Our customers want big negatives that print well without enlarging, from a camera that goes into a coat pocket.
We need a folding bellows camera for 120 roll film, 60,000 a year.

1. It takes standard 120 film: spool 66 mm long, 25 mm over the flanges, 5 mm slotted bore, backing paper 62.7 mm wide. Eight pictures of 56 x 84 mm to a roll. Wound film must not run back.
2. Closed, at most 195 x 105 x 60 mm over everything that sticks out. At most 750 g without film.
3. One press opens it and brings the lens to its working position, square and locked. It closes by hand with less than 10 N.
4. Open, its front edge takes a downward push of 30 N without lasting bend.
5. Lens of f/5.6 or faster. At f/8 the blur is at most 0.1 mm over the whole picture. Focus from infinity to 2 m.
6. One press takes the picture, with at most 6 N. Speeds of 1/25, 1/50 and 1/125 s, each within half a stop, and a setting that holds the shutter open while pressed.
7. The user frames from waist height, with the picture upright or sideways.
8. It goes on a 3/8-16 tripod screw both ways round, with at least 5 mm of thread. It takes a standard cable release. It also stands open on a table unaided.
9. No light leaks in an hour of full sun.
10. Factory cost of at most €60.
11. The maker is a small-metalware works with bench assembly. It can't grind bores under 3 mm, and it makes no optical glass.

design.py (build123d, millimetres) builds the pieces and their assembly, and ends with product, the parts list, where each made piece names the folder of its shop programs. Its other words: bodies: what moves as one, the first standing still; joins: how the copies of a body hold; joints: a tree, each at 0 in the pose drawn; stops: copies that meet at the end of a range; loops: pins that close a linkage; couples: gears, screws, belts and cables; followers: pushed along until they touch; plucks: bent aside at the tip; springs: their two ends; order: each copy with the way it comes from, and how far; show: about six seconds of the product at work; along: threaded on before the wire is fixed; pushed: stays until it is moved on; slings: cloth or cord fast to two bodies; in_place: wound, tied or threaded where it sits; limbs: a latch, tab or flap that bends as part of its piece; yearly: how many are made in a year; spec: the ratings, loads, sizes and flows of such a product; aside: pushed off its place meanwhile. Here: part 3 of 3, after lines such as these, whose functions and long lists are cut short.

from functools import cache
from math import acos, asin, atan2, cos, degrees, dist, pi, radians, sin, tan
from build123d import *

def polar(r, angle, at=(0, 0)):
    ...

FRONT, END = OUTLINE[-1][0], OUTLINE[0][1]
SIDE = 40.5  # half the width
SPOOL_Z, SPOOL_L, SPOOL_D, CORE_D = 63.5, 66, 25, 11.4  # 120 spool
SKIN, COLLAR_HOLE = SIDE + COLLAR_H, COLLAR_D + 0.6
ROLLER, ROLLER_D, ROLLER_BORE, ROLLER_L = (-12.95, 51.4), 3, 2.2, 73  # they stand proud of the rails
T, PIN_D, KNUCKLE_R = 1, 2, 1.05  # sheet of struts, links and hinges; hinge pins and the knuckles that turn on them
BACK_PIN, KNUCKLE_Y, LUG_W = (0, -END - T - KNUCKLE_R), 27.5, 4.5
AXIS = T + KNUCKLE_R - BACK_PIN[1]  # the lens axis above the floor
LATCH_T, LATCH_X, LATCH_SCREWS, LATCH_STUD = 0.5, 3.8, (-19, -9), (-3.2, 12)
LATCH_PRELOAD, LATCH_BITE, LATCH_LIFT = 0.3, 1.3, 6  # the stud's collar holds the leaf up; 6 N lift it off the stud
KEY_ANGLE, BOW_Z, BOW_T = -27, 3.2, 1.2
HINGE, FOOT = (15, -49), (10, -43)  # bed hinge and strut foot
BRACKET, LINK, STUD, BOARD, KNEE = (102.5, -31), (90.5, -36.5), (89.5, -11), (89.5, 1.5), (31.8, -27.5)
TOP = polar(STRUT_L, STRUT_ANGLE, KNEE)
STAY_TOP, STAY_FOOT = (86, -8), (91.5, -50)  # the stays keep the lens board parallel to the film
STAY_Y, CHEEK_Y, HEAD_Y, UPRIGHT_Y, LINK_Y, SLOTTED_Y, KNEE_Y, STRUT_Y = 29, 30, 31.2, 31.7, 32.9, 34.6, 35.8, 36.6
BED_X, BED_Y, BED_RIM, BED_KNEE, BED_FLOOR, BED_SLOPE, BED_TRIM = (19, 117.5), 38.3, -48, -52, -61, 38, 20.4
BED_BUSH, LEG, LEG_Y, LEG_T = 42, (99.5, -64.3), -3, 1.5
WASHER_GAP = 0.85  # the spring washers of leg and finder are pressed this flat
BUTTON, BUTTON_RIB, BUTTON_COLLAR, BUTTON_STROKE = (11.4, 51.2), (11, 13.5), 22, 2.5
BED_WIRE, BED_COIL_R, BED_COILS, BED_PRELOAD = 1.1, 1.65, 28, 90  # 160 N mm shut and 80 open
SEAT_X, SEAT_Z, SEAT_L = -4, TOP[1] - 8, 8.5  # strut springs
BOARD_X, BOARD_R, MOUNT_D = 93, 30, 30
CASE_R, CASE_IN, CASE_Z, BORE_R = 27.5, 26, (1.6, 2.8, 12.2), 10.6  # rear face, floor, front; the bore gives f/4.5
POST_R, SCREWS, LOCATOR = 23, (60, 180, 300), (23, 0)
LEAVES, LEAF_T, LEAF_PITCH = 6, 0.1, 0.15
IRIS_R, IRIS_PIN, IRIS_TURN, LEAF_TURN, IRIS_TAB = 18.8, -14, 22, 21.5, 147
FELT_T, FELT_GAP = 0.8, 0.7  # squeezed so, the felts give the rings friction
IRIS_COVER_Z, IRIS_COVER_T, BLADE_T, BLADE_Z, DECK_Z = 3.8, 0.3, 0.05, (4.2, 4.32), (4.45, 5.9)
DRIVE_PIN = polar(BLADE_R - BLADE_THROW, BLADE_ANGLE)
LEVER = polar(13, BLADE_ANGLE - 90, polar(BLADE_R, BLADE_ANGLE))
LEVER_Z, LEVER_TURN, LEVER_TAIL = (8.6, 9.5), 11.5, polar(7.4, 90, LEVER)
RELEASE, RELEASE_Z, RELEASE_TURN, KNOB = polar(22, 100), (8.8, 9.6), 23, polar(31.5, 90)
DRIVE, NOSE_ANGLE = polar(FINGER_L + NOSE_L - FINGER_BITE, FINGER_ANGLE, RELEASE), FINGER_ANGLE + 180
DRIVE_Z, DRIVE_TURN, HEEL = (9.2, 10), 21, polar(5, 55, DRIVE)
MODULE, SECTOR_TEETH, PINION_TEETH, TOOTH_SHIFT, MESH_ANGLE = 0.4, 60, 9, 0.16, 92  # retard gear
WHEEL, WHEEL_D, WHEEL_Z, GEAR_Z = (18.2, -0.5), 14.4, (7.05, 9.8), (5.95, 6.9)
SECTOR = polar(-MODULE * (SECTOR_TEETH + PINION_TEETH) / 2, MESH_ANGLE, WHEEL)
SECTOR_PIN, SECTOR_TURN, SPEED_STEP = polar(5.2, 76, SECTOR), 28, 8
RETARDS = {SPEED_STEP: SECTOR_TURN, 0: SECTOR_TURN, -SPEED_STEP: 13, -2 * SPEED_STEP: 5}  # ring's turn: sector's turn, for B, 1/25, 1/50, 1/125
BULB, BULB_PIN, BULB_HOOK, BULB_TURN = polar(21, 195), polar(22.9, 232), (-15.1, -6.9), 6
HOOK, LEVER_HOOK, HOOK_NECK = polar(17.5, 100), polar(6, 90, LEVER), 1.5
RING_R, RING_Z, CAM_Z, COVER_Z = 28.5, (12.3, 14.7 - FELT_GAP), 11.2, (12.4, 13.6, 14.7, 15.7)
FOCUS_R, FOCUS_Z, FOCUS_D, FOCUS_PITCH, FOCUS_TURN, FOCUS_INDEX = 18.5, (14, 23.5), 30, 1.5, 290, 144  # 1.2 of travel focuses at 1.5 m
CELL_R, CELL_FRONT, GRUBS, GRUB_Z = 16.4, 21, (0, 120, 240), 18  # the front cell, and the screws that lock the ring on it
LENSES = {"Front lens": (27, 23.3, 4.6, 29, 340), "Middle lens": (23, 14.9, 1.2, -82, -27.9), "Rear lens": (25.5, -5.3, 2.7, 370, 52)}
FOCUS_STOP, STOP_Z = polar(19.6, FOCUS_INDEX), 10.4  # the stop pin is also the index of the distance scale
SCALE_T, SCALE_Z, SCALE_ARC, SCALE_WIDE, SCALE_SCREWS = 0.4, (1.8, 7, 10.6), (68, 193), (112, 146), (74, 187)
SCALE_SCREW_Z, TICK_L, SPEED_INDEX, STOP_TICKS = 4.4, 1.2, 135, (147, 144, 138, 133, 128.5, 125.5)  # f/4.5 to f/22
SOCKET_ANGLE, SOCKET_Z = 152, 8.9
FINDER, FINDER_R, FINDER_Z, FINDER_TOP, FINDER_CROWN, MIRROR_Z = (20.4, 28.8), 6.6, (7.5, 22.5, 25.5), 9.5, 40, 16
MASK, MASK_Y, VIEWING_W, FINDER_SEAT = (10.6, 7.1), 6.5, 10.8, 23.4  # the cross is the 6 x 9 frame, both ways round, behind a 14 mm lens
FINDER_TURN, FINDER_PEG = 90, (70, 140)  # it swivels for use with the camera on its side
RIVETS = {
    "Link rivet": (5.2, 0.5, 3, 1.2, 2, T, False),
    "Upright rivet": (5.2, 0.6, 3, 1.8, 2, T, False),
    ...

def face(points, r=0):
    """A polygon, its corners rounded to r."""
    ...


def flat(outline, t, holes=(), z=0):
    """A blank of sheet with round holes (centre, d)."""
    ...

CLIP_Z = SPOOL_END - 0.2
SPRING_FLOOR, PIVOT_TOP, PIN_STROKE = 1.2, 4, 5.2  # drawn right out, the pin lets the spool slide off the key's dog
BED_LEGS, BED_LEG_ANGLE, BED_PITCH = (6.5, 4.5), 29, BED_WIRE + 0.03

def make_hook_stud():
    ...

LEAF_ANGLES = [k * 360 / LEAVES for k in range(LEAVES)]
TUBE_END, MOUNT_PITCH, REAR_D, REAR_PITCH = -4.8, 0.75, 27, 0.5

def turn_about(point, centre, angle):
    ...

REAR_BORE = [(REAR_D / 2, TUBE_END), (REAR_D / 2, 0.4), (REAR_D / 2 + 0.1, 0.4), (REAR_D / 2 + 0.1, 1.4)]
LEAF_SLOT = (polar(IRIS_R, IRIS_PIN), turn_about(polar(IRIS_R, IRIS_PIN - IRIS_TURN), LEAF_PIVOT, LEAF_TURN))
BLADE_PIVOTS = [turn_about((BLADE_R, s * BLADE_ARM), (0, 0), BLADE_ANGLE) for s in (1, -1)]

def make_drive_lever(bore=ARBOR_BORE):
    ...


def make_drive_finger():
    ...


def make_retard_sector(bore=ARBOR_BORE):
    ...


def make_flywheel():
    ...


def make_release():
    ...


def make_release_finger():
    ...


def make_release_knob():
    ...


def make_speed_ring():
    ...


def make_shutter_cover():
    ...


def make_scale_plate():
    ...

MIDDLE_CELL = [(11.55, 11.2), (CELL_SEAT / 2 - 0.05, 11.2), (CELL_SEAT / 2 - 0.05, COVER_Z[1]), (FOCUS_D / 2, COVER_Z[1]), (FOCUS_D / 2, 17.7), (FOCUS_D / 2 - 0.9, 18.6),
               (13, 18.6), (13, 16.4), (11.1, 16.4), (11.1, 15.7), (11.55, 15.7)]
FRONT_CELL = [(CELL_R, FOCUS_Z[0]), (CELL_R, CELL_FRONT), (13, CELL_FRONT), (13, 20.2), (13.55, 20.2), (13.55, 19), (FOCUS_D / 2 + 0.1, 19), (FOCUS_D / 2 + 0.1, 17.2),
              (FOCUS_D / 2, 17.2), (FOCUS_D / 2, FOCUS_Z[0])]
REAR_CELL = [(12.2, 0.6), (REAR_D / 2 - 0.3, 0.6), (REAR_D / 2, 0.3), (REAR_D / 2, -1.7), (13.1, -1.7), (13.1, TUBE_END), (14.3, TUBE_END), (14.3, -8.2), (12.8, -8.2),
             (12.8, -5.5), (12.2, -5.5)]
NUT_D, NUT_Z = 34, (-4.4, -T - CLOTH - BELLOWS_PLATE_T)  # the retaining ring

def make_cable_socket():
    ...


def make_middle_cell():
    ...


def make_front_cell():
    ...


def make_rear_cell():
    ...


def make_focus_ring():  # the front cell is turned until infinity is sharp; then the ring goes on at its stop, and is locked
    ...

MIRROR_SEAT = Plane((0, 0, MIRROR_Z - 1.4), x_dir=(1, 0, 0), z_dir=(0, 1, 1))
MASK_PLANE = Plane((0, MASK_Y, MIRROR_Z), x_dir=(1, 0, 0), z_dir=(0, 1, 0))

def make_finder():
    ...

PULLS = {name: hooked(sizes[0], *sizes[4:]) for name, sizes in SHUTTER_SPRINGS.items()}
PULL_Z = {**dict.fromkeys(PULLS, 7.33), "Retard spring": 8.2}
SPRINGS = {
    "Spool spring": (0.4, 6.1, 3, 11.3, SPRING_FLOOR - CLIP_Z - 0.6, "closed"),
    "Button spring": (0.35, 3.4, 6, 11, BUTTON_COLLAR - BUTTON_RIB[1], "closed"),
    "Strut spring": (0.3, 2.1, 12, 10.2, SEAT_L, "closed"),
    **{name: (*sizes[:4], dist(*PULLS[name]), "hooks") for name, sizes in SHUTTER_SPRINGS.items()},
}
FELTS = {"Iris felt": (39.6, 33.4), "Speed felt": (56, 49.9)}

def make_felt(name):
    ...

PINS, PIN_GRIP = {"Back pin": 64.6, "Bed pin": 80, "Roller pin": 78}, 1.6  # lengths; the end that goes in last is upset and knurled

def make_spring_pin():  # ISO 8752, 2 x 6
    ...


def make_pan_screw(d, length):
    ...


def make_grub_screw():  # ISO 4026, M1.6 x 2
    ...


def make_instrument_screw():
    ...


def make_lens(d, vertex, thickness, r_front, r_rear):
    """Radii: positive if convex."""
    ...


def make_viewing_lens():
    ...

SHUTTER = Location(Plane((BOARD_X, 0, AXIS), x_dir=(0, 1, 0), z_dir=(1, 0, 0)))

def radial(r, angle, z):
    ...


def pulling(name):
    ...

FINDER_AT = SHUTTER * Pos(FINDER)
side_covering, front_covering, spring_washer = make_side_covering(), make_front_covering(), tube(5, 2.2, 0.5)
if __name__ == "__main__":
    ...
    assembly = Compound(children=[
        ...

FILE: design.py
        SHUTTER * make_retard_sector(),  # Retard sector-1
        SHUTTER * make_flywheel(),  # Flywheel-1
        SHUTTER * make_drive_lever(),  # Drive lever-1
        SHUTTER * make_drive_finger(),  # Drive finger-1
        SHUTTER * make_release(),  # Release-1
        SHUTTER * make_release_finger(),  # Release finger-1
        SHUTTER * Pos(*KNOB, RELEASE_Z[1]) * make_release_knob(),  # Release knob-1
        *[SHUTTER * Pos(*at, z) * Rot(180, 0, 0) * make_hook_stud() for at, z in ((HOOK, RELEASE_Z[0]), (HEEL, DRIVE_Z[0]))],  # Hook stud
        pulling("Closing spring"),  # Closing spring-1
        pulling("Release spring"),  # Release spring-1
        pulling("Drive spring"),  # Drive spring-1
        pulling("Retard spring"),  # Retard spring-1
        SHUTTER * make_speed_ring(),  # Speed ring-1
        SHUTTER * Pos(0, 0, (RING_Z[1] + COVER_Z[2] - FELT_T) / 2) * make_felt("Speed felt"),  # Speed felt-1
        SHUTTER * make_shutter_cover(),  # Shutter cover-1

        *[SHUTTER * Pos(*polar(POST_R, a), CASE_Z[0]) * Rot(180, 0, 0) * make_pan_screw(1.6, 8) for a in SCREWS],  # Case screw
        SHUTTER * make_scale_plate(),  # Scale plate-1
        *[radial(CASE_R + SCALE_T, a, SCALE_SCREW_Z) * make_instrument_screw() for a in SCALE_SCREWS],  # Scale screw
        radial(CASE_R + 0.8, SOCKET_ANGLE, SOCKET_Z) * make_cable_socket(),  # Cable socket-1
        SHUTTER * make_middle_cell(),  # Middle cell-1
        SHUTTER * make_rear_cell(),  # Rear cell-1
        SHUTTER * make_front_cell(),  # Front cell-1
        SHUTTER * make_focus_ring(),  # Focus ring-1
        *[radial(CELL_R + 2, a, GRUB_Z) * make_grub_screw() for a in GRUBS],  # Grub screw
        SHUTTER * Pos(*FOCUS_STOP, STOP_Z) * make_spring_pin(),  # Focus stop-1
        SHUTTER * make_lens(*LENSES["Front lens"]),  # Front lens-1
        SHUTTER * make_lens(*LENSES["Middle lens"]),  # Middle lens-1
        SHUTTER * make_lens(*LENSES["Rear lens"]),  # Rear lens-1
        FINDER_AT * make_finder(),  # Finder-1
        FINDER_AT * Pos(0, 0, -T - 0.5) * spring_washer,  # Spring washer-2
        FINDER_AT * Pos(0, 0, -T - WASHER_GAP) * Rot(180, 0, 0) * make_pan_screw(2, 5),  # Finder screw-1
        FINDER_AT * make_lens(11, FINDER_SEAT + 1.8, 2.8, 14, 14),  # Finder lens-1
        FINDER_AT * MASK_PLANE.location * make_viewing_lens(),  # Viewing lens-1
        FINDER_AT * MIRROR_SEAT.location * flat(face([(-3.4, -4.7), (3.4, -4.7), (3.4, 5.3), (-3.4, 5.3)]), 1),  # Mirror-1
    ])


def world(pivot, y=0):
    return [pivot[0], y, pivot[1] + AXIS]


def on_shutter(at, z):
    return [BOARD_X + z, at[0], at[1] + AXIS]

def hinge(name, on, at, axis, travel=None, **more):
    return {"name": name, "type": "hinge", "on": on, "moves": name, "at": at, "axis": axis, **({"range": travel} if travel else {}), **more}


def made(material, finish, *names, **more):
    return {n: {"folder": n.lower().replace(" ", "_"), "material": material, "finish": finish, **more} for n in names}


def thread(male, d, pitch, start, end):
    return {"male": male, "d": d, "pitch": pitch, "from": start, "to": end}


def copies(name, count):
    return [f"{name}-{k + 1}" for k in range(count)]


def put(names, way, travel=30):
    return {"put": names.split(", "), "from": way, "travel": travel}


def lead(names, *path):
    return {"put": names.split(", "), "path": list(path)}


X, Y, Z, BACKWARD, NEAR, DOWN = [1, 0, 0], [0, 1, 0], [0, 0, 1], [-1, 0, 0], [0, -1, 0], [0, 0, -1]
HANDS = (("Near", 1, -1), ("Far", 2, 1))
ENAMEL, BLACK, PLATED = "#0b0d12 paint", "#17181a paint", "nickel"
GLASS = {"finish": "clear", "material": "glass"}
outward = lambda angle: [0, *polar(1, angle)]

product = {
    "name": "Folding 6 x 9 roll-film camera",
    "yearly": 60000,
    "pieces": {
        **made("aluminium A380", ENAMEL, "Body"),
        **made("steel DC01", ENAMEL, "Back", "Bed", "Back hinge", "Bed hinge", "Near bracket", "Far bracket", "Front plate", "Bed catch", "Leg mount"),
        **made("steel DC01", BLACK, "Link", "Near upright", "Far upright", "Lens board", "Bellows plate"),
        **made("steel DC01", PLATED, "Near strut", "Far strut", "Leg"),
        **made("steel C45", PLATED, "Slotted strut", "Release"),
        **made("brass C260", PLATED, "Key bow", "Near clip", "Far clip", "Handle loop", "Roller"),
        **made("brass C260", ENAMEL, "Scale plate"),
        **made("spring steel", "blackened steel", "Pressure plate", "Release finger", "Drive finger", "Back latch", "Drag spring", "Stay", flexible=True),
        **made("spring steel", "blackened steel", "Iris leaf", "Blade"),
        **made("cold-heading steel C10C", "blackened steel", *PINS),
        **made("steel DC01", "blackened steel", "Iris cover"),
        **made("spring steel", "blackened steel", *SPRINGS, "Bed spring", "Clutch spring"),
        **made("cold-heading steel C10C", PLATED, *[n for n in RIVETS if n != "Stay rivet"], "Latch stud", "Hook stud", "Key rivet", set=True),
        **made("cold-heading steel C10C", "blackened steel", "Stay rivet", set=True),
        **made("brass C260", PLATED, "Release knob", set=True),
        **made("brass C360", ENAMEL, "Bed bush"),
        **made("brass C360", PLATED, "Tripod bush", "Key plate", "Pivot bush", "Spool pin", "Button", "Cable socket"),
        **made("aluminium 6061-T6", BLACK, "Front cell", threads=[thread(False, FOCUS_D, FOCUS_PITCH, [0, 0, FOCUS_Z[0]], [0, 0, FRONT_CELL[-2][1]])]),
        **made("aluminium 6061-T6", BLACK, "Middle cell", threads=[thread(True, FOCUS_D, FOCUS_PITCH, [0, 0, COVER_Z[1]], [0, 0, MIDDLE_CELL[5][1]])]),
        **made("aluminium 6061-T6", BLACK, "Rear cell", threads=[thread(True, REAR_D, REAR_PITCH, [0, 0, REAR_CELL[0][1]], [0, 0, REAR_CELL[3][1]])]),
        **made("aluminium 6061-T6", BLACK, "Retaining ring", threads=[thread(False, MOUNT_D, MOUNT_PITCH, [0, 0, NUT_Z[1]], [0, 0, NUT_Z[0]])]),
        **made("alloy steel 42CrMo4", "blackened steel", "Blade lever", "Drive lever", "Retard sector", "Flywheel"),
        **made("zinc", PLATED, "Key hub", "Key dog", "Iris ring", "Speed ring", "Bulb lever"),
        **made("zinc", ENAMEL, "Mechanism plate", "Shutter cover", "Focus ring", "Finder"),
        **made("zinc", ENAMEL, "Shutter case", threads=[thread(True, MOUNT_D, MOUNT_PITCH, [0, 0, -2.2], [0, 0, TUBE_END]),
                                                        thread(False, REAR_D, REAR_PITCH, [0, 0, TUBE_END], [0, 0, REAR_BORE[1][1]])]),
        **made("leather", "#121316 leather", "Side covering", "Button covering", "Front covering", "Back covering", "Bed covering", "Handle", "Bellows"),
        **made("felt", "#1b1c1f felt", *FELTS),
        **made("acetate", "#a01010 plastic", "Red window"),
        "Focus stop": {"bought": "slotted spring pin ISO 8752 2 x 6", "finish": "blackened steel", "material": "spring steel"},
        "Spring washer": {"bought": "DIN137 M2", "finish": "blackened steel"},
        "Top screw": {"bought": "ISO7045 M1.6x3"}, "Case screw": {"bought": "ISO7045 M1.6x8"}, "Finder screw": {"bought": "ISO7045 M2x5", "finish": "blackened steel"},
        **dict.fromkeys(("Scale screw", "Drag screw"), {"bought": "slotted instrument screw M1.6 x 1.8", "finish": PLATED, "material": "brass",
                                                       "threads": [thread(True, 1.6, 0.35, [0, 0, 0], [0, 0, -1.8])]}),
        "Arbor": {"bought": "ISO2338 2x6"}, "Blade pin": {"bought": "ISO2338 2x4"}, "Grub screw": {"bought": "ISO4026 M1.6x2", "finish": "blackened steel"},
        "Handle rivet": {"bought": "RIVET 2x2.5"}, "Plate rivet": {"bought": "RIVET 2x1.1"}, "Leg rivet": {"bought": "RIVET 2x3.15"}, "Washer": {"bought": "ISO7089 M3", "finish": "blackened steel"},
        "Spool clip": {"bought": "DIN6799 3.2"}, "Button clip": {"bought": "DIN6799 1.5"},
        "Spool": {"bought": "120 film spool", "finish": "black plastic", "material": "PS", "grams": 7},
        "Front lens": {"bought": "SK16 crown lens 27 mm, biconvex, R 29 and 340, n 1.620: front of a 110 mm f/4.5 triplet", **GLASS},
        "Middle lens": {"bought": "SF2 flint lens 23 mm, biconcave, R 82 and 27.9, n 1.648", **GLASS},
        "Rear lens": {"bought": "SK16 crown lens 25.5 mm, biconvex, R 370 and 52, n 1.620", **GLASS},
        "Finder lens": {"bought": "lens 11 mm, biconvex, f 14", **GLASS}, "Viewing lens": {"bought": "square finder lens 10.8 mm, biconvex, f 15", **GLASS},
        "Mirror": {"bought": "surface mirror 6.8 x 10 x 1", "finish": "chrome", "material": "glass"},
    },
    "bodies": {
        "body": ["Body-1"],
        "back": ["Back-1", "Back hinge-1", "Latch stud-1", "Pressure plate-1", *copies("Plate rivet", 2), "Red window-1", "Back covering-1",
                 "Side covering-2", "Side covering-3"],
        "key": ["Key hub-1", "Key dog-1", "Key rivet-1", "Clutch spring-1", "Spool-1"],
        "bow": ["Key bow-1"],
        **{f"spool pin {n}": [f"Spool pin-{n}", f"Spool clip-{n}"] for n in (1, 2)},
        **{f"roller {n}": [f"Roller-{n}"] for n in (1, 2)},
        "button": ["Button-1", "Button clip-1"],
        "bed": ["Bed-1", "Bed covering-1", "Bed hinge-1", "Near bracket-1", "Far bracket-1", "Front plate-1", "Bed catch-1", "Leg mount-1", "Leg rivet-1", "Spring washer-1",
                "Bed bush-1", *copies("Upright rivet", 2), "Washer-1", "Washer-2", "Board rivet-3", "Board rivet-4"],
        "leg": ["Leg-1"],
        **{f"upright {n}": [f"{hand} upright-1", f"Link rivet-{n}", f"Slot stud-{n}"] for hand, n, s in HANDS},
        **{f"link {n}": [f"Link-{n}"] for n in (1, 2)},
        **{f"stay {n}": [f"Stay-{n}", f"Stay rivet-{n}"] for n in (1, 2)},
        **{f"slotted strut {n}": [f"Slotted strut-{n}"] for n in (1, 2)},
        **{f"upper strut {n}": [f"{hand} strut-1", f"Lock stud-{n}"] for hand, n, s in HANDS},
        "board": ["Lens board-1", "Bellows-1", *copies("Board rivet", 2), "Hook stud-1", "Shutter case-1", "Iris felt-1", "Iris cover-1", "Mechanism plate-1", "Speed felt-1", "Shutter cover-1",
                  *copies("Case screw", 3), "Scale plate-1", *copies("Scale screw", 2), "Cable socket-1", "Middle cell-1", "Rear cell-1", "Focus stop-1",
                  "Bellows plate-1", "Retaining ring-1", *copies("Arbor", 3), *copies("Blade pin", 2), "Middle lens-1", "Rear lens-1", "Spring washer-2", *[f"{name}-1" for name in PULLS]],
        "finder": ["Finder-1", "Finder screw-1", "Finder lens-1", "Viewing lens-1", "Mirror-1"],
        "iris": ["Iris ring-1"],
        **{f"leaf {k + 1}": [f"Iris leaf-{k + 1}"] for k in range(LEAVES)},
        **{f"blade {n}": [f"Blade-{n}"] for n in (1, 2)},
        "blade lever": ["Blade lever-1"],
        "release": ["Release-1", "Release finger-1", "Release knob-1", "Hook stud-2"],
        "drive": ["Drive lever-1", "Drive finger-1", "Hook stud-3"],
        "retard": ["Retard sector-1"],
        "flywheel": ["Flywheel-1"],
        "bulb lever": ["Bulb lever-1"],
        "speed": ["Speed ring-1"],
        "focus": ["Front cell-1", "Front lens-1", "Focus ring-1", *copies("Grub screw", 3)],
    },
    "joins": [
        # the welds are spot welds, made in a jig
        *[[n, "Bed-1", "weld"] for n in ("Bed hinge-1", "Near bracket-1", "Far bracket-1", "Bed catch-1", "Leg mount-1")],
        ["Front plate-1", "Near bracket-1", "weld"], ["Front plate-1", "Far bracket-1", "weld"], ["Back hinge-1", "Back-1", "weld"],
        ["Bed bush-1", "Bed-1", "solder"],
        *[[n, "Body-1", "press"] for n in ("Back pin-1", "Bed pin-1", "Tripod bush-1", "Key plate-1", *copies("Pivot bush", 2), *copies("Roller pin", 2))],
        ["Cable socket-1", "Shutter case-1", "press"], ["Focus stop-1", "Shutter cover-1", "press"],
        *[[n, "Mechanism plate-1", "press"] for n in copies("Arbor", 3) + copies("Blade pin", 2)],
        *[[n, "Body-1", "glue"] for n in ("Side covering-1", "Button covering-1", *copies("Front covering", 2))],
        *[[n, "Back-1", "glue"] for n in ("Side covering-2", "Side covering-3", "Back covering-1", "Red window-1")],
        ["Bed covering-1", "Bed-1", "glue"], ["Bellows-1", "Body-1", "glue"], ["Bellows-1", "Lens board-1", "glue"],
        ["Middle cell-1", "Shutter cover-1", "glue"], ["Front lens-1", "Front cell-1", "glue"], ["Middle lens-1", "Middle cell-1", "glue"], ["Rear lens-1", "Rear cell-1", "glue"],
        *[[n, "Finder-1", "glue"] for n in ("Finder lens-1", "Viewing lens-1", "Mirror-1", "Finder screw-1")],  # the screw is locked with lacquer
        *[j for hand, n, s in HANDS for j in (
            [f"Link rivet-{n}", f"{hand} upright-1", "stake"], [f"Slot stud-{n}", f"{hand} upright-1", "stake"], [f"Upright rivet-{n}", f"{hand} bracket-1", "stake"],
            [f"Lock stud-{n}", f"{hand} strut-1", "stake"], [f"Foot rivet-{n}", "Body-1", "stake"], [f"Strut rivet-{n}", "Body-1", "stake"],
            [f"Board rivet-{n}", "Lens board-1", "stake"], [f"Stay rivet-{n}", f"Stay-{n}", "stake"], [f"Board rivet-{n + 2}", f"{hand} bracket-1", "stake"],
            [f"Handle loop-{n}", f"{hand} clip-1", "linked"])],
        ["Latch stud-1", "Back-1", "stake"], ["Key rivet-1", "Key dog-1", "stake"], ["Release knob-1", "Release-1", "stake"],
        ["Hook stud-1", "Lens board-1", "stake"], ["Hook stud-2", "Release finger-1", "stake"], ["Hook stud-3", "Drive finger-1", "stake"],
    ],
    "joints": [
        hinge("bed", "body", world(HINGE), NEAR, [0, 90], after={"button": BUTTON_STROKE}),  # it shuts once both struts are pressed, and latches by itself; the button frees it
        *[j for hand, n, s in HANDS for j in (
            hinge(f"upright {n}", "bed", world(BRACKET, s * UPRIGHT_Y), NEAR),
            hinge(f"link {n}", "body", world(FOOT, s * LINK_Y), NEAR),
            hinge(f"stay {n}", "bed", world(STAY_FOOT, s * STAY_Y), NEAR),
            hinge(f"slotted strut {n}", "body", world(FOOT, s * SLOTTED_Y), NEAR, [0, 85]),
            hinge(f"upper strut {n}", "body", world(TOP, s * STRUT_Y), NEAR, [-28, 0]))],
        hinge("board", "upright 1", world(BOARD, -HEAD_Y), NEAR),
        {"name": "button", "type": "slide", "on": "body", "moves": "button", "at": world(BUTTON, SIDE), "axis": NEAR, "range": [0, BUTTON_STROKE]},
        hinge("leg", "bed", world(LEG, LEG_Y), Y, [0, 94], holds_by=["Spring washer-1", "Leg-1"], lifted=True),
        hinge("back", "body", world(BACK_PIN), NEAR, [0, 180], after={"latch": LATCH_LIFT}, holds_by=["Back latch-1", "Latch stud-1"], lifted=True),
        hinge("key", "body", world((0, SPOOL_Z), -SKIN), Y, holds_by=["Clutch spring-1", "Key plate-1"]),  # it turns one way only
        hinge("bow", "key", world((0, SPOOL_Z), -SKIN - BOW_Z), [sin(radians(KEY_ANGLE)), 0, -cos(radians(KEY_ANGLE))], [0, 154], holds_by="hand", slack=True),
        *[{"name": f"spool pin {n}", "type": "slide", "on": "body", "moves": f"spool pin {n}", "at": world((0, z), SKIN), "axis": Y, "range": [0, PIN_STROKE]}
          for n, z in ((1, SPOOL_Z), (2, -SPOOL_Z))],
        *[hinge(f"roller {n}", "body", world((ROLLER[0], s * ROLLER[1])), Y) for hand, n, s in HANDS],
        hinge("iris", "board", on_shutter((0, 0), 1), BACKWARD, [0, IRIS_TURN], holds_by=["Iris felt-1", "Iris ring-1"]),
        *[hinge(f"leaf {k + 1}", "board", on_shutter(polar(POST_R, a), CASE_Z[1] + 0.1 + k * LEAF_PITCH), BACKWARD) for k, a in enumerate(LEAF_ANGLES)],
        *[hinge(f"blade {k + 1}", "board", on_shutter(at, BLADE_Z[k]), X) for k, at in enumerate(BLADE_PIVOTS)],
        hinge("blade lever", "board", on_shutter(LEVER, LEVER_Z[0]), BACKWARD, [0, LEVER_TURN]),
        hinge("release", "board", on_shutter(RELEASE, RELEASE_Z[0]), X, [0, RELEASE_TURN]),
        hinge("drive", "board", on_shutter(DRIVE, DRIVE_Z[0]), BACKWARD, [0, DRIVE_TURN]),
        hinge("retard", "board", on_shutter(SECTOR, GEAR_Z[1]), X, [0, SECTOR_TURN]),
        hinge("flywheel", "board", on_shutter(WHEEL, WHEEL_Z[0]), BACKWARD),
        hinge("bulb lever", "board", on_shutter(BULB, LEVER_Z[0]), BACKWARD, [0, BULB_TURN]),
        hinge("speed", "board", on_shutter((0, 0), RING_Z[0]), X, [min(RETARDS), max(RETARDS)], holds_by=["Speed felt-1", "Speed ring-1"]),
        hinge("finder", "board", on_shutter(FINDER, 0), BACKWARD, [0, FINDER_TURN], holds_by=["Spring washer-2", "Finder screw-1"]),
        # stiff grease in the thread keeps the distance set
        {"name": "focus", "type": "screw", "on": "board", "moves": "focus", "at": on_shutter((0, 0), FOCUS_Z[0]), "axis": X, "pitch": FOCUS_PITCH, "range": [0, FOCUS_TURN]},
    ],
    "limbs": [{"name": "latch", "of": "Back latch-1", "box": [[-11, LATCH_SCREWS[1] + 2, -1], [8, 20, 4]], "at": [LATCH_X, LATCH_SCREWS[1] + 2, AXIS + END], "axis": X, "range": [0, LATCH_LIFT]}],
    "loops": [
        *[j for hand, n, s in HANDS for j in (
            {"between": [f"link {n}", f"upright {n}"], "at": world(LINK, s * LINK_Y), "axis": Y},
            {"between": [f"stay {n}", "board"], "at": world(STAY_TOP, s * STAY_Y), "axis": Y})],
        {"between": ["upright 2", "board"], "at": world(BOARD, HEAD_Y), "axis": Y},
        *[{"between": [f"leaf {k + 1}", "iris"], "type": "slot", "at": on_shutter(polar(IRIS_R, a + IRIS_PIN), CASE_Z[1] + 0.1 + k * LEAF_PITCH), "axis": X,
           "along": [0, *turn_about([q - p for p, q in zip(*LEAF_SLOT)], (0, 0), a)]} for k, a in enumerate(LEAF_ANGLES)],
        *[{"between": [f"blade {k + 1}", "blade lever"], "type": "slot", "at": on_shutter(DRIVE_PIN, BLADE_Z[k]), "axis": X,
           "along": [0, *[q - p for p, q in zip(at, DRIVE_PIN)]]} for k, at in enumerate(BLADE_PIVOTS)],
    ],
    "followers": [
        *[j for hand, n, s in HANDS for j in (
            {"joint": f"slotted strut {n}", "between": [f"Slotted strut-{n}", f"Slot stud-{n}"], "pushed": True},
            {"joint": f"upper strut {n}", "between": [f"Lock stud-{n}", f"Slotted strut-{n}"], "pushed": True})],
        {"joint": "drive", "between": ["Drive lever-1", "Release finger-1"], "toward": -1},
        {"joint": "retard", "between": ["Retard sector-1", "Drive finger-1", "Speed ring-1"], "toward": 1},
        {"joint": "bulb lever", "between": ["Bulb lever-1", "Release-1", "Speed ring-1", "Blade lever-1"], "toward": 1},
    ],
    "couples": [{"follows": "flywheel", "drive": "retard", "ratio": SECTOR_TEETH / PINION_TEETH, "between": ["Flywheel-1", "Retard sector-1"]}],
    "plucks": [["Drive finger-1", "Blade lever-1"]],
    "slings": [["Bellows-1", "body", "board"]],  # it folds in its pleats
    "springs": [
        {"copy": "Bed spring-1", "from": ["body", world((HINGE[0] - BED_LEGS[0], HINGE[1] - BED_COIL_R), BED_COILS * BED_PITCH / 2)],
         "to": ["bed", world(polar(BED_LEGS[1], BED_LEG_ANGLE, polar(BED_COIL_R, BED_LEG_ANGLE - 90, HINGE)), -BED_COILS * BED_PITCH / 2)]},
        {"copy": "Button spring-1", "from": ["body", world(BUTTON, BUTTON_RIB[1])], "to": ["button", world(BUTTON, BUTTON_COLLAR)]},
        *[{"copy": f"Strut spring-{n}", "from": ["body", world((SEAT_X, SEAT_Z), s * (STRUT_Y + T / 2))],
           "to": [f"upper strut {n}", world((SEAT_X + SEAT_L, SEAT_Z), s * (STRUT_Y + T / 2))]} for hand, n, s in HANDS],
        *[{"copy": f"Spool spring-{n}", "from": ["body", world((0, z), SKIN + SPRING_FLOOR)], "to": [f"spool pin {n}", world((0, z), SKIN + CLIP_Z + 0.6)]}
          for n, z in ((1, SPOOL_Z), (2, -SPOOL_Z))],
        *[{"copy": f"{name}-1", "from": [a, on_shutter(PULLS[name][0], PULL_Z[name])], "to": [b, on_shutter(PULLS[name][1], PULL_Z[name])]} for name, a, b in
          (("Closing spring", "blade lever", "bulb lever"), ("Release spring", "release", "board"), ("Drive spring", "drive", "board"), ("Retard spring", "retard", "board"))],
    ],
    "order": [
        {"group": "bed", "steps": [
            put("Bed-1", Z), put("Bed hinge-1", Z), put("Near bracket-1, Far bracket-1", Z, 45), put("Bed catch-1", Z), put("Front plate-1", Z),
            put("Leg mount-1", DOWN), put("Bed bush-1", DOWN), put("Bed covering-1", DOWN), put("Leg-1", DOWN), put("Spring washer-1", DOWN), put("Leg rivet-1", NEAR, 45)]},
        *[{"group": f"struts {n}", "steps": [put(f"{hand} strut-1", Z), put(f"Slotted strut-{n}", [0, -s, 0]), put(f"Lock stud-{n}", [0, -s, 0])]} for hand, n, s in HANDS],
        {"group": "front", "steps": [
            put("Lens board-1", Z), put("Hook stud-1", X),
            *[step for hand, n, s in HANDS for step in (
                put(f"Stay-{n}", DOWN, 60), put(f"Stay rivet-{n}", [0, s, 0]), put(f"{hand} upright-1", [0, s, 0]),
                put(f"Board rivet-{n}", [0, s, 0]), put(f"Link-{n}", [0, s, 0]), put(f"Link rivet-{n}", [0, s, 0]))],
            put("@bed", DOWN, 50),
            *[step for hand, n, s in HANDS for step in (
                lead(f"Board rivet-{n + 2}", [0, -8 * s, 0], [-30, 0, 10], [0, 0, 70]), put(f"Washer-{n}", [1, 0, 1]), put(f"Upright rivet-{n}", [0, s, 0]),
                put(f"@struts {n}", [0, s, 0]), put(f"Slot stud-{n}", [0, s, 0]), put(f"Washer-{n + 2}", BACKWARD))],
            put("Bed spring-1", Z, 100)]},

        {"group": "shutter", "steps": [
            put("Shutter case-1", X), put("Scale plate-1", outward(130)), *[put(f"Scale screw-{k + 1}", outward(a)) for k, a in enumerate(SCALE_SCREWS)],
            put("Iris ring-1", BACKWARD), *[put(f"Iris leaf-{k + 1}", X) for k in range(LEAVES)], put("Iris cover-1", X),
            {"group": "plate", "steps": [put("Mechanism plate-1", X), put("Arbor-1, Arbor-2, Arbor-3", X), put("Blade pin-1, Blade pin-2", X)]},
            put("Blade-1", X), put("Blade-2", X), put("@plate", X), put("Retard sector-1", X), put("Flywheel-1", X),
            {"put": [f"{name}-1" for name in PULLS], "from": X, "travel": 30},  # each is hooked on once its lever is in
            put("Blade lever-1, Bulb lever-1", X),
            {"group": "drive", "steps": [put("Drive lever-1", X), put("Drive finger-1", X), put("Hook stud-3", BACKWARD)]},
            {"group": "release", "steps": [put("Release-1", X), put("Release finger-1", X), put("Hook stud-2", BACKWARD), put("Release knob-1", X)]},
            put("@drive", X), put("@release", X), put("Speed ring-1", X), put("Speed felt-1", X), put("Shutter cover-1", X), {"put": copies("Case screw", 3), "from": BACKWARD, "travel": 30},
            put("Iris felt-1", BACKWARD),
            put("Cable socket-1", outward(SOCKET_ANGLE)), put("Focus stop-1", X),
            *[step for name, way in (("Middle", X), ("Front", X), ("Rear", BACKWARD)) for step in (
                {"group": f"{name} cell", "steps": [put(f"{name} cell-1", X), put(f"{name} lens-1", BACKWARD)]}, put(f"@{name} cell", way))]]},
        {"group": "finder", "steps": [put("Finder-1", X), put("Mirror-1", Z), put("Finder lens-1", X), put("Viewing lens-1", Z)]},
        {"group": "back", "steps": [
            put("Back-1", X), put("Back hinge-1", DOWN), put("Latch stud-1", Z), put("Red window-1", X), put("Pressure plate-1", X),
            put("Plate rivet-1, Plate rivet-2", BACKWARD), put("Back covering-1", BACKWARD), put("Side covering-2", NEAR), put("Side covering-3", Y)]},
        put("Body-1", Z), put("Drag spring-1, Drag spring-2", BACKWARD, 40), {"put": copies("Drag screw", 4), "from": BACKWARD, "travel": 40},
        put("Button spring-1", X), put("Button-1", Y, 45), put("Button clip-1", X),
        put("Strut spring-1, Strut spring-2", X), put("@front", X, 40), put("Bed pin-1", Y, 90),
        *[lead(f"{name}-{n}", [0, -12 * s, 0], [30, 0, 10], [0, 0, 130]) for name in ("Foot rivet", "Strut rivet") for hand, n, s in HANDS],
        put("@finder", X, 40), put("Spring washer-2", Z), put("Finder screw-1", BACKWARD, 12),
        lead("Bellows-1", [-130, 0, 0]), put("@shutter", X, 40), put("Bellows plate-1", BACKWARD, 120), put("Retaining ring-1", BACKWARD, 120),
        put("Focus ring-1", X), *[put(f"Grub screw-{k + 1}", outward(a), 15) for k, a in enumerate(GRUBS)],  # infinity is set here, on a ground glass on the rails
        put("Side covering-1", NEAR), put("Button covering-1", Y), put("Front covering-1, Front covering-2", NEAR, 85),
        put("Tripod bush-1", NEAR), put("Key plate-1", NEAR), put("Key hub-1", NEAR), lead("Clutch spring-1", [0, 8, 0], [-30, 0, 0]), lead("Key dog-1", [0, 8, 0], [-30, 0, 0]),
        put("Key bow-1", NEAR), put("Key rivet-1", NEAR), put("Pivot bush-1, Pivot bush-2", Y),
        {"put": copies("Spool spring", 2), "from": Y, "travel": 30}, put("Spool pin-1, Spool pin-2", Y), put("Spool clip-1, Spool clip-2", BACKWARD),
        {**lead("Spool-1", [0, 2.4, 0], [-35, 0, 0]), "aside": {f"Spool {name}-1": [0, PIN_STROKE, 0] for name in ("pin", "clip")}},
        put("Roller-1, Roller-2", BACKWARD), put("Roller pin-1, Roller pin-2", Y, 90), put("@back", BACKWARD, 40), put("Back pin-1", Y, 75),
        put("Back latch-1", Z), put("Top screw-1, Top screw-2", Z), put("Near clip-1, Far clip-1", Z), put("Top screw-3, Top screw-4, Top screw-5, Top screw-6", Z),
        {"put": copies("Handle loop", 2), "in_place": "opened"}, {"put": ["Handle-1"], "in_place": "threaded"}, put("Handle rivet-1, Handle rivet-2", Z),
    ],
    "stops": [
        *[{"joint": f"upper strut {n}", "at": 0, "between": [f"Lock stud-{n}", f"Slotted strut-{n}"]} for n in (1, 2)],
        *[{"joint": "focus", "at": at, "between": ["Focus ring-1", "Focus stop-1"]} for at in (0, FOCUS_TURN)],
        *[{"joint": "release", "at": at, "between": ["Release-1", "Shutter case-1"]} for at in (0, RELEASE_TURN)],
        *[{"joint": "iris", "at": at, "between": ["Iris ring-1", "Shutter case-1"]} for at in (0, IRIS_TURN)],
        *[{"joint": "speed", "at": at, "between": ["Speed ring-1", "Shutter cover-1"]} for at in (min(RETARDS), max(RETARDS))],
        *[{"joint": "blade lever", "at": at, "between": ["Blade lever-1", "Mechanism plate-1"]} for at in (0, LEVER_TURN)],
        *[{"joint": "finder", "at": at, "between": ["Finder-1", "Lens board-1"]} for at in (0, FINDER_TURN)],
        {"joint": "drive", "at": 0, "between": ["Drive lever-1", "Mechanism plate-1"]},
    ],
    "spec": {"size": [138, 94, 175], "grams": 665, "mates": [["Tripod bush-1", "3/8-16"], ["Bed bush-1", "3/8-16"]],
             "loads": [{"on": "Bed-1", "newtons": 30, "way": DOWN, "at": world((BED_X[1] - 1, BED_RIM - 1))}, {"joint": "release", "newtons": 30}],
             "work": [{"drive": "iris", "by": "finger", "out": "leaf 1", "travel": LEAF_TURN}]},
    "show": [
        {"move": {"focus": 200, "iris": IRIS_TURN / 2, "bow": 90}, "seconds": 0.6}, {"move": {"release": RELEASE_TURN}, "seconds": 0.7},
        {"move": {"blade lever": LEVER_TURN}, "seconds": 0.2}, {"move": {"blade lever": 0}, "seconds": 0.2}, {"move": {"release": 0}, "seconds": 0.05},
        {"move": {"key": 360, "focus": 0}, "seconds": 0.8}, {"move": {"bow": 0, "leg": 94, "button": BUTTON_STROKE}, "seconds": 0.4},
        {"move": {"bed": 90}, "seconds": 3, "steady": True}, {"move": {"button": 0}, "seconds": 0.3},
    ],
}
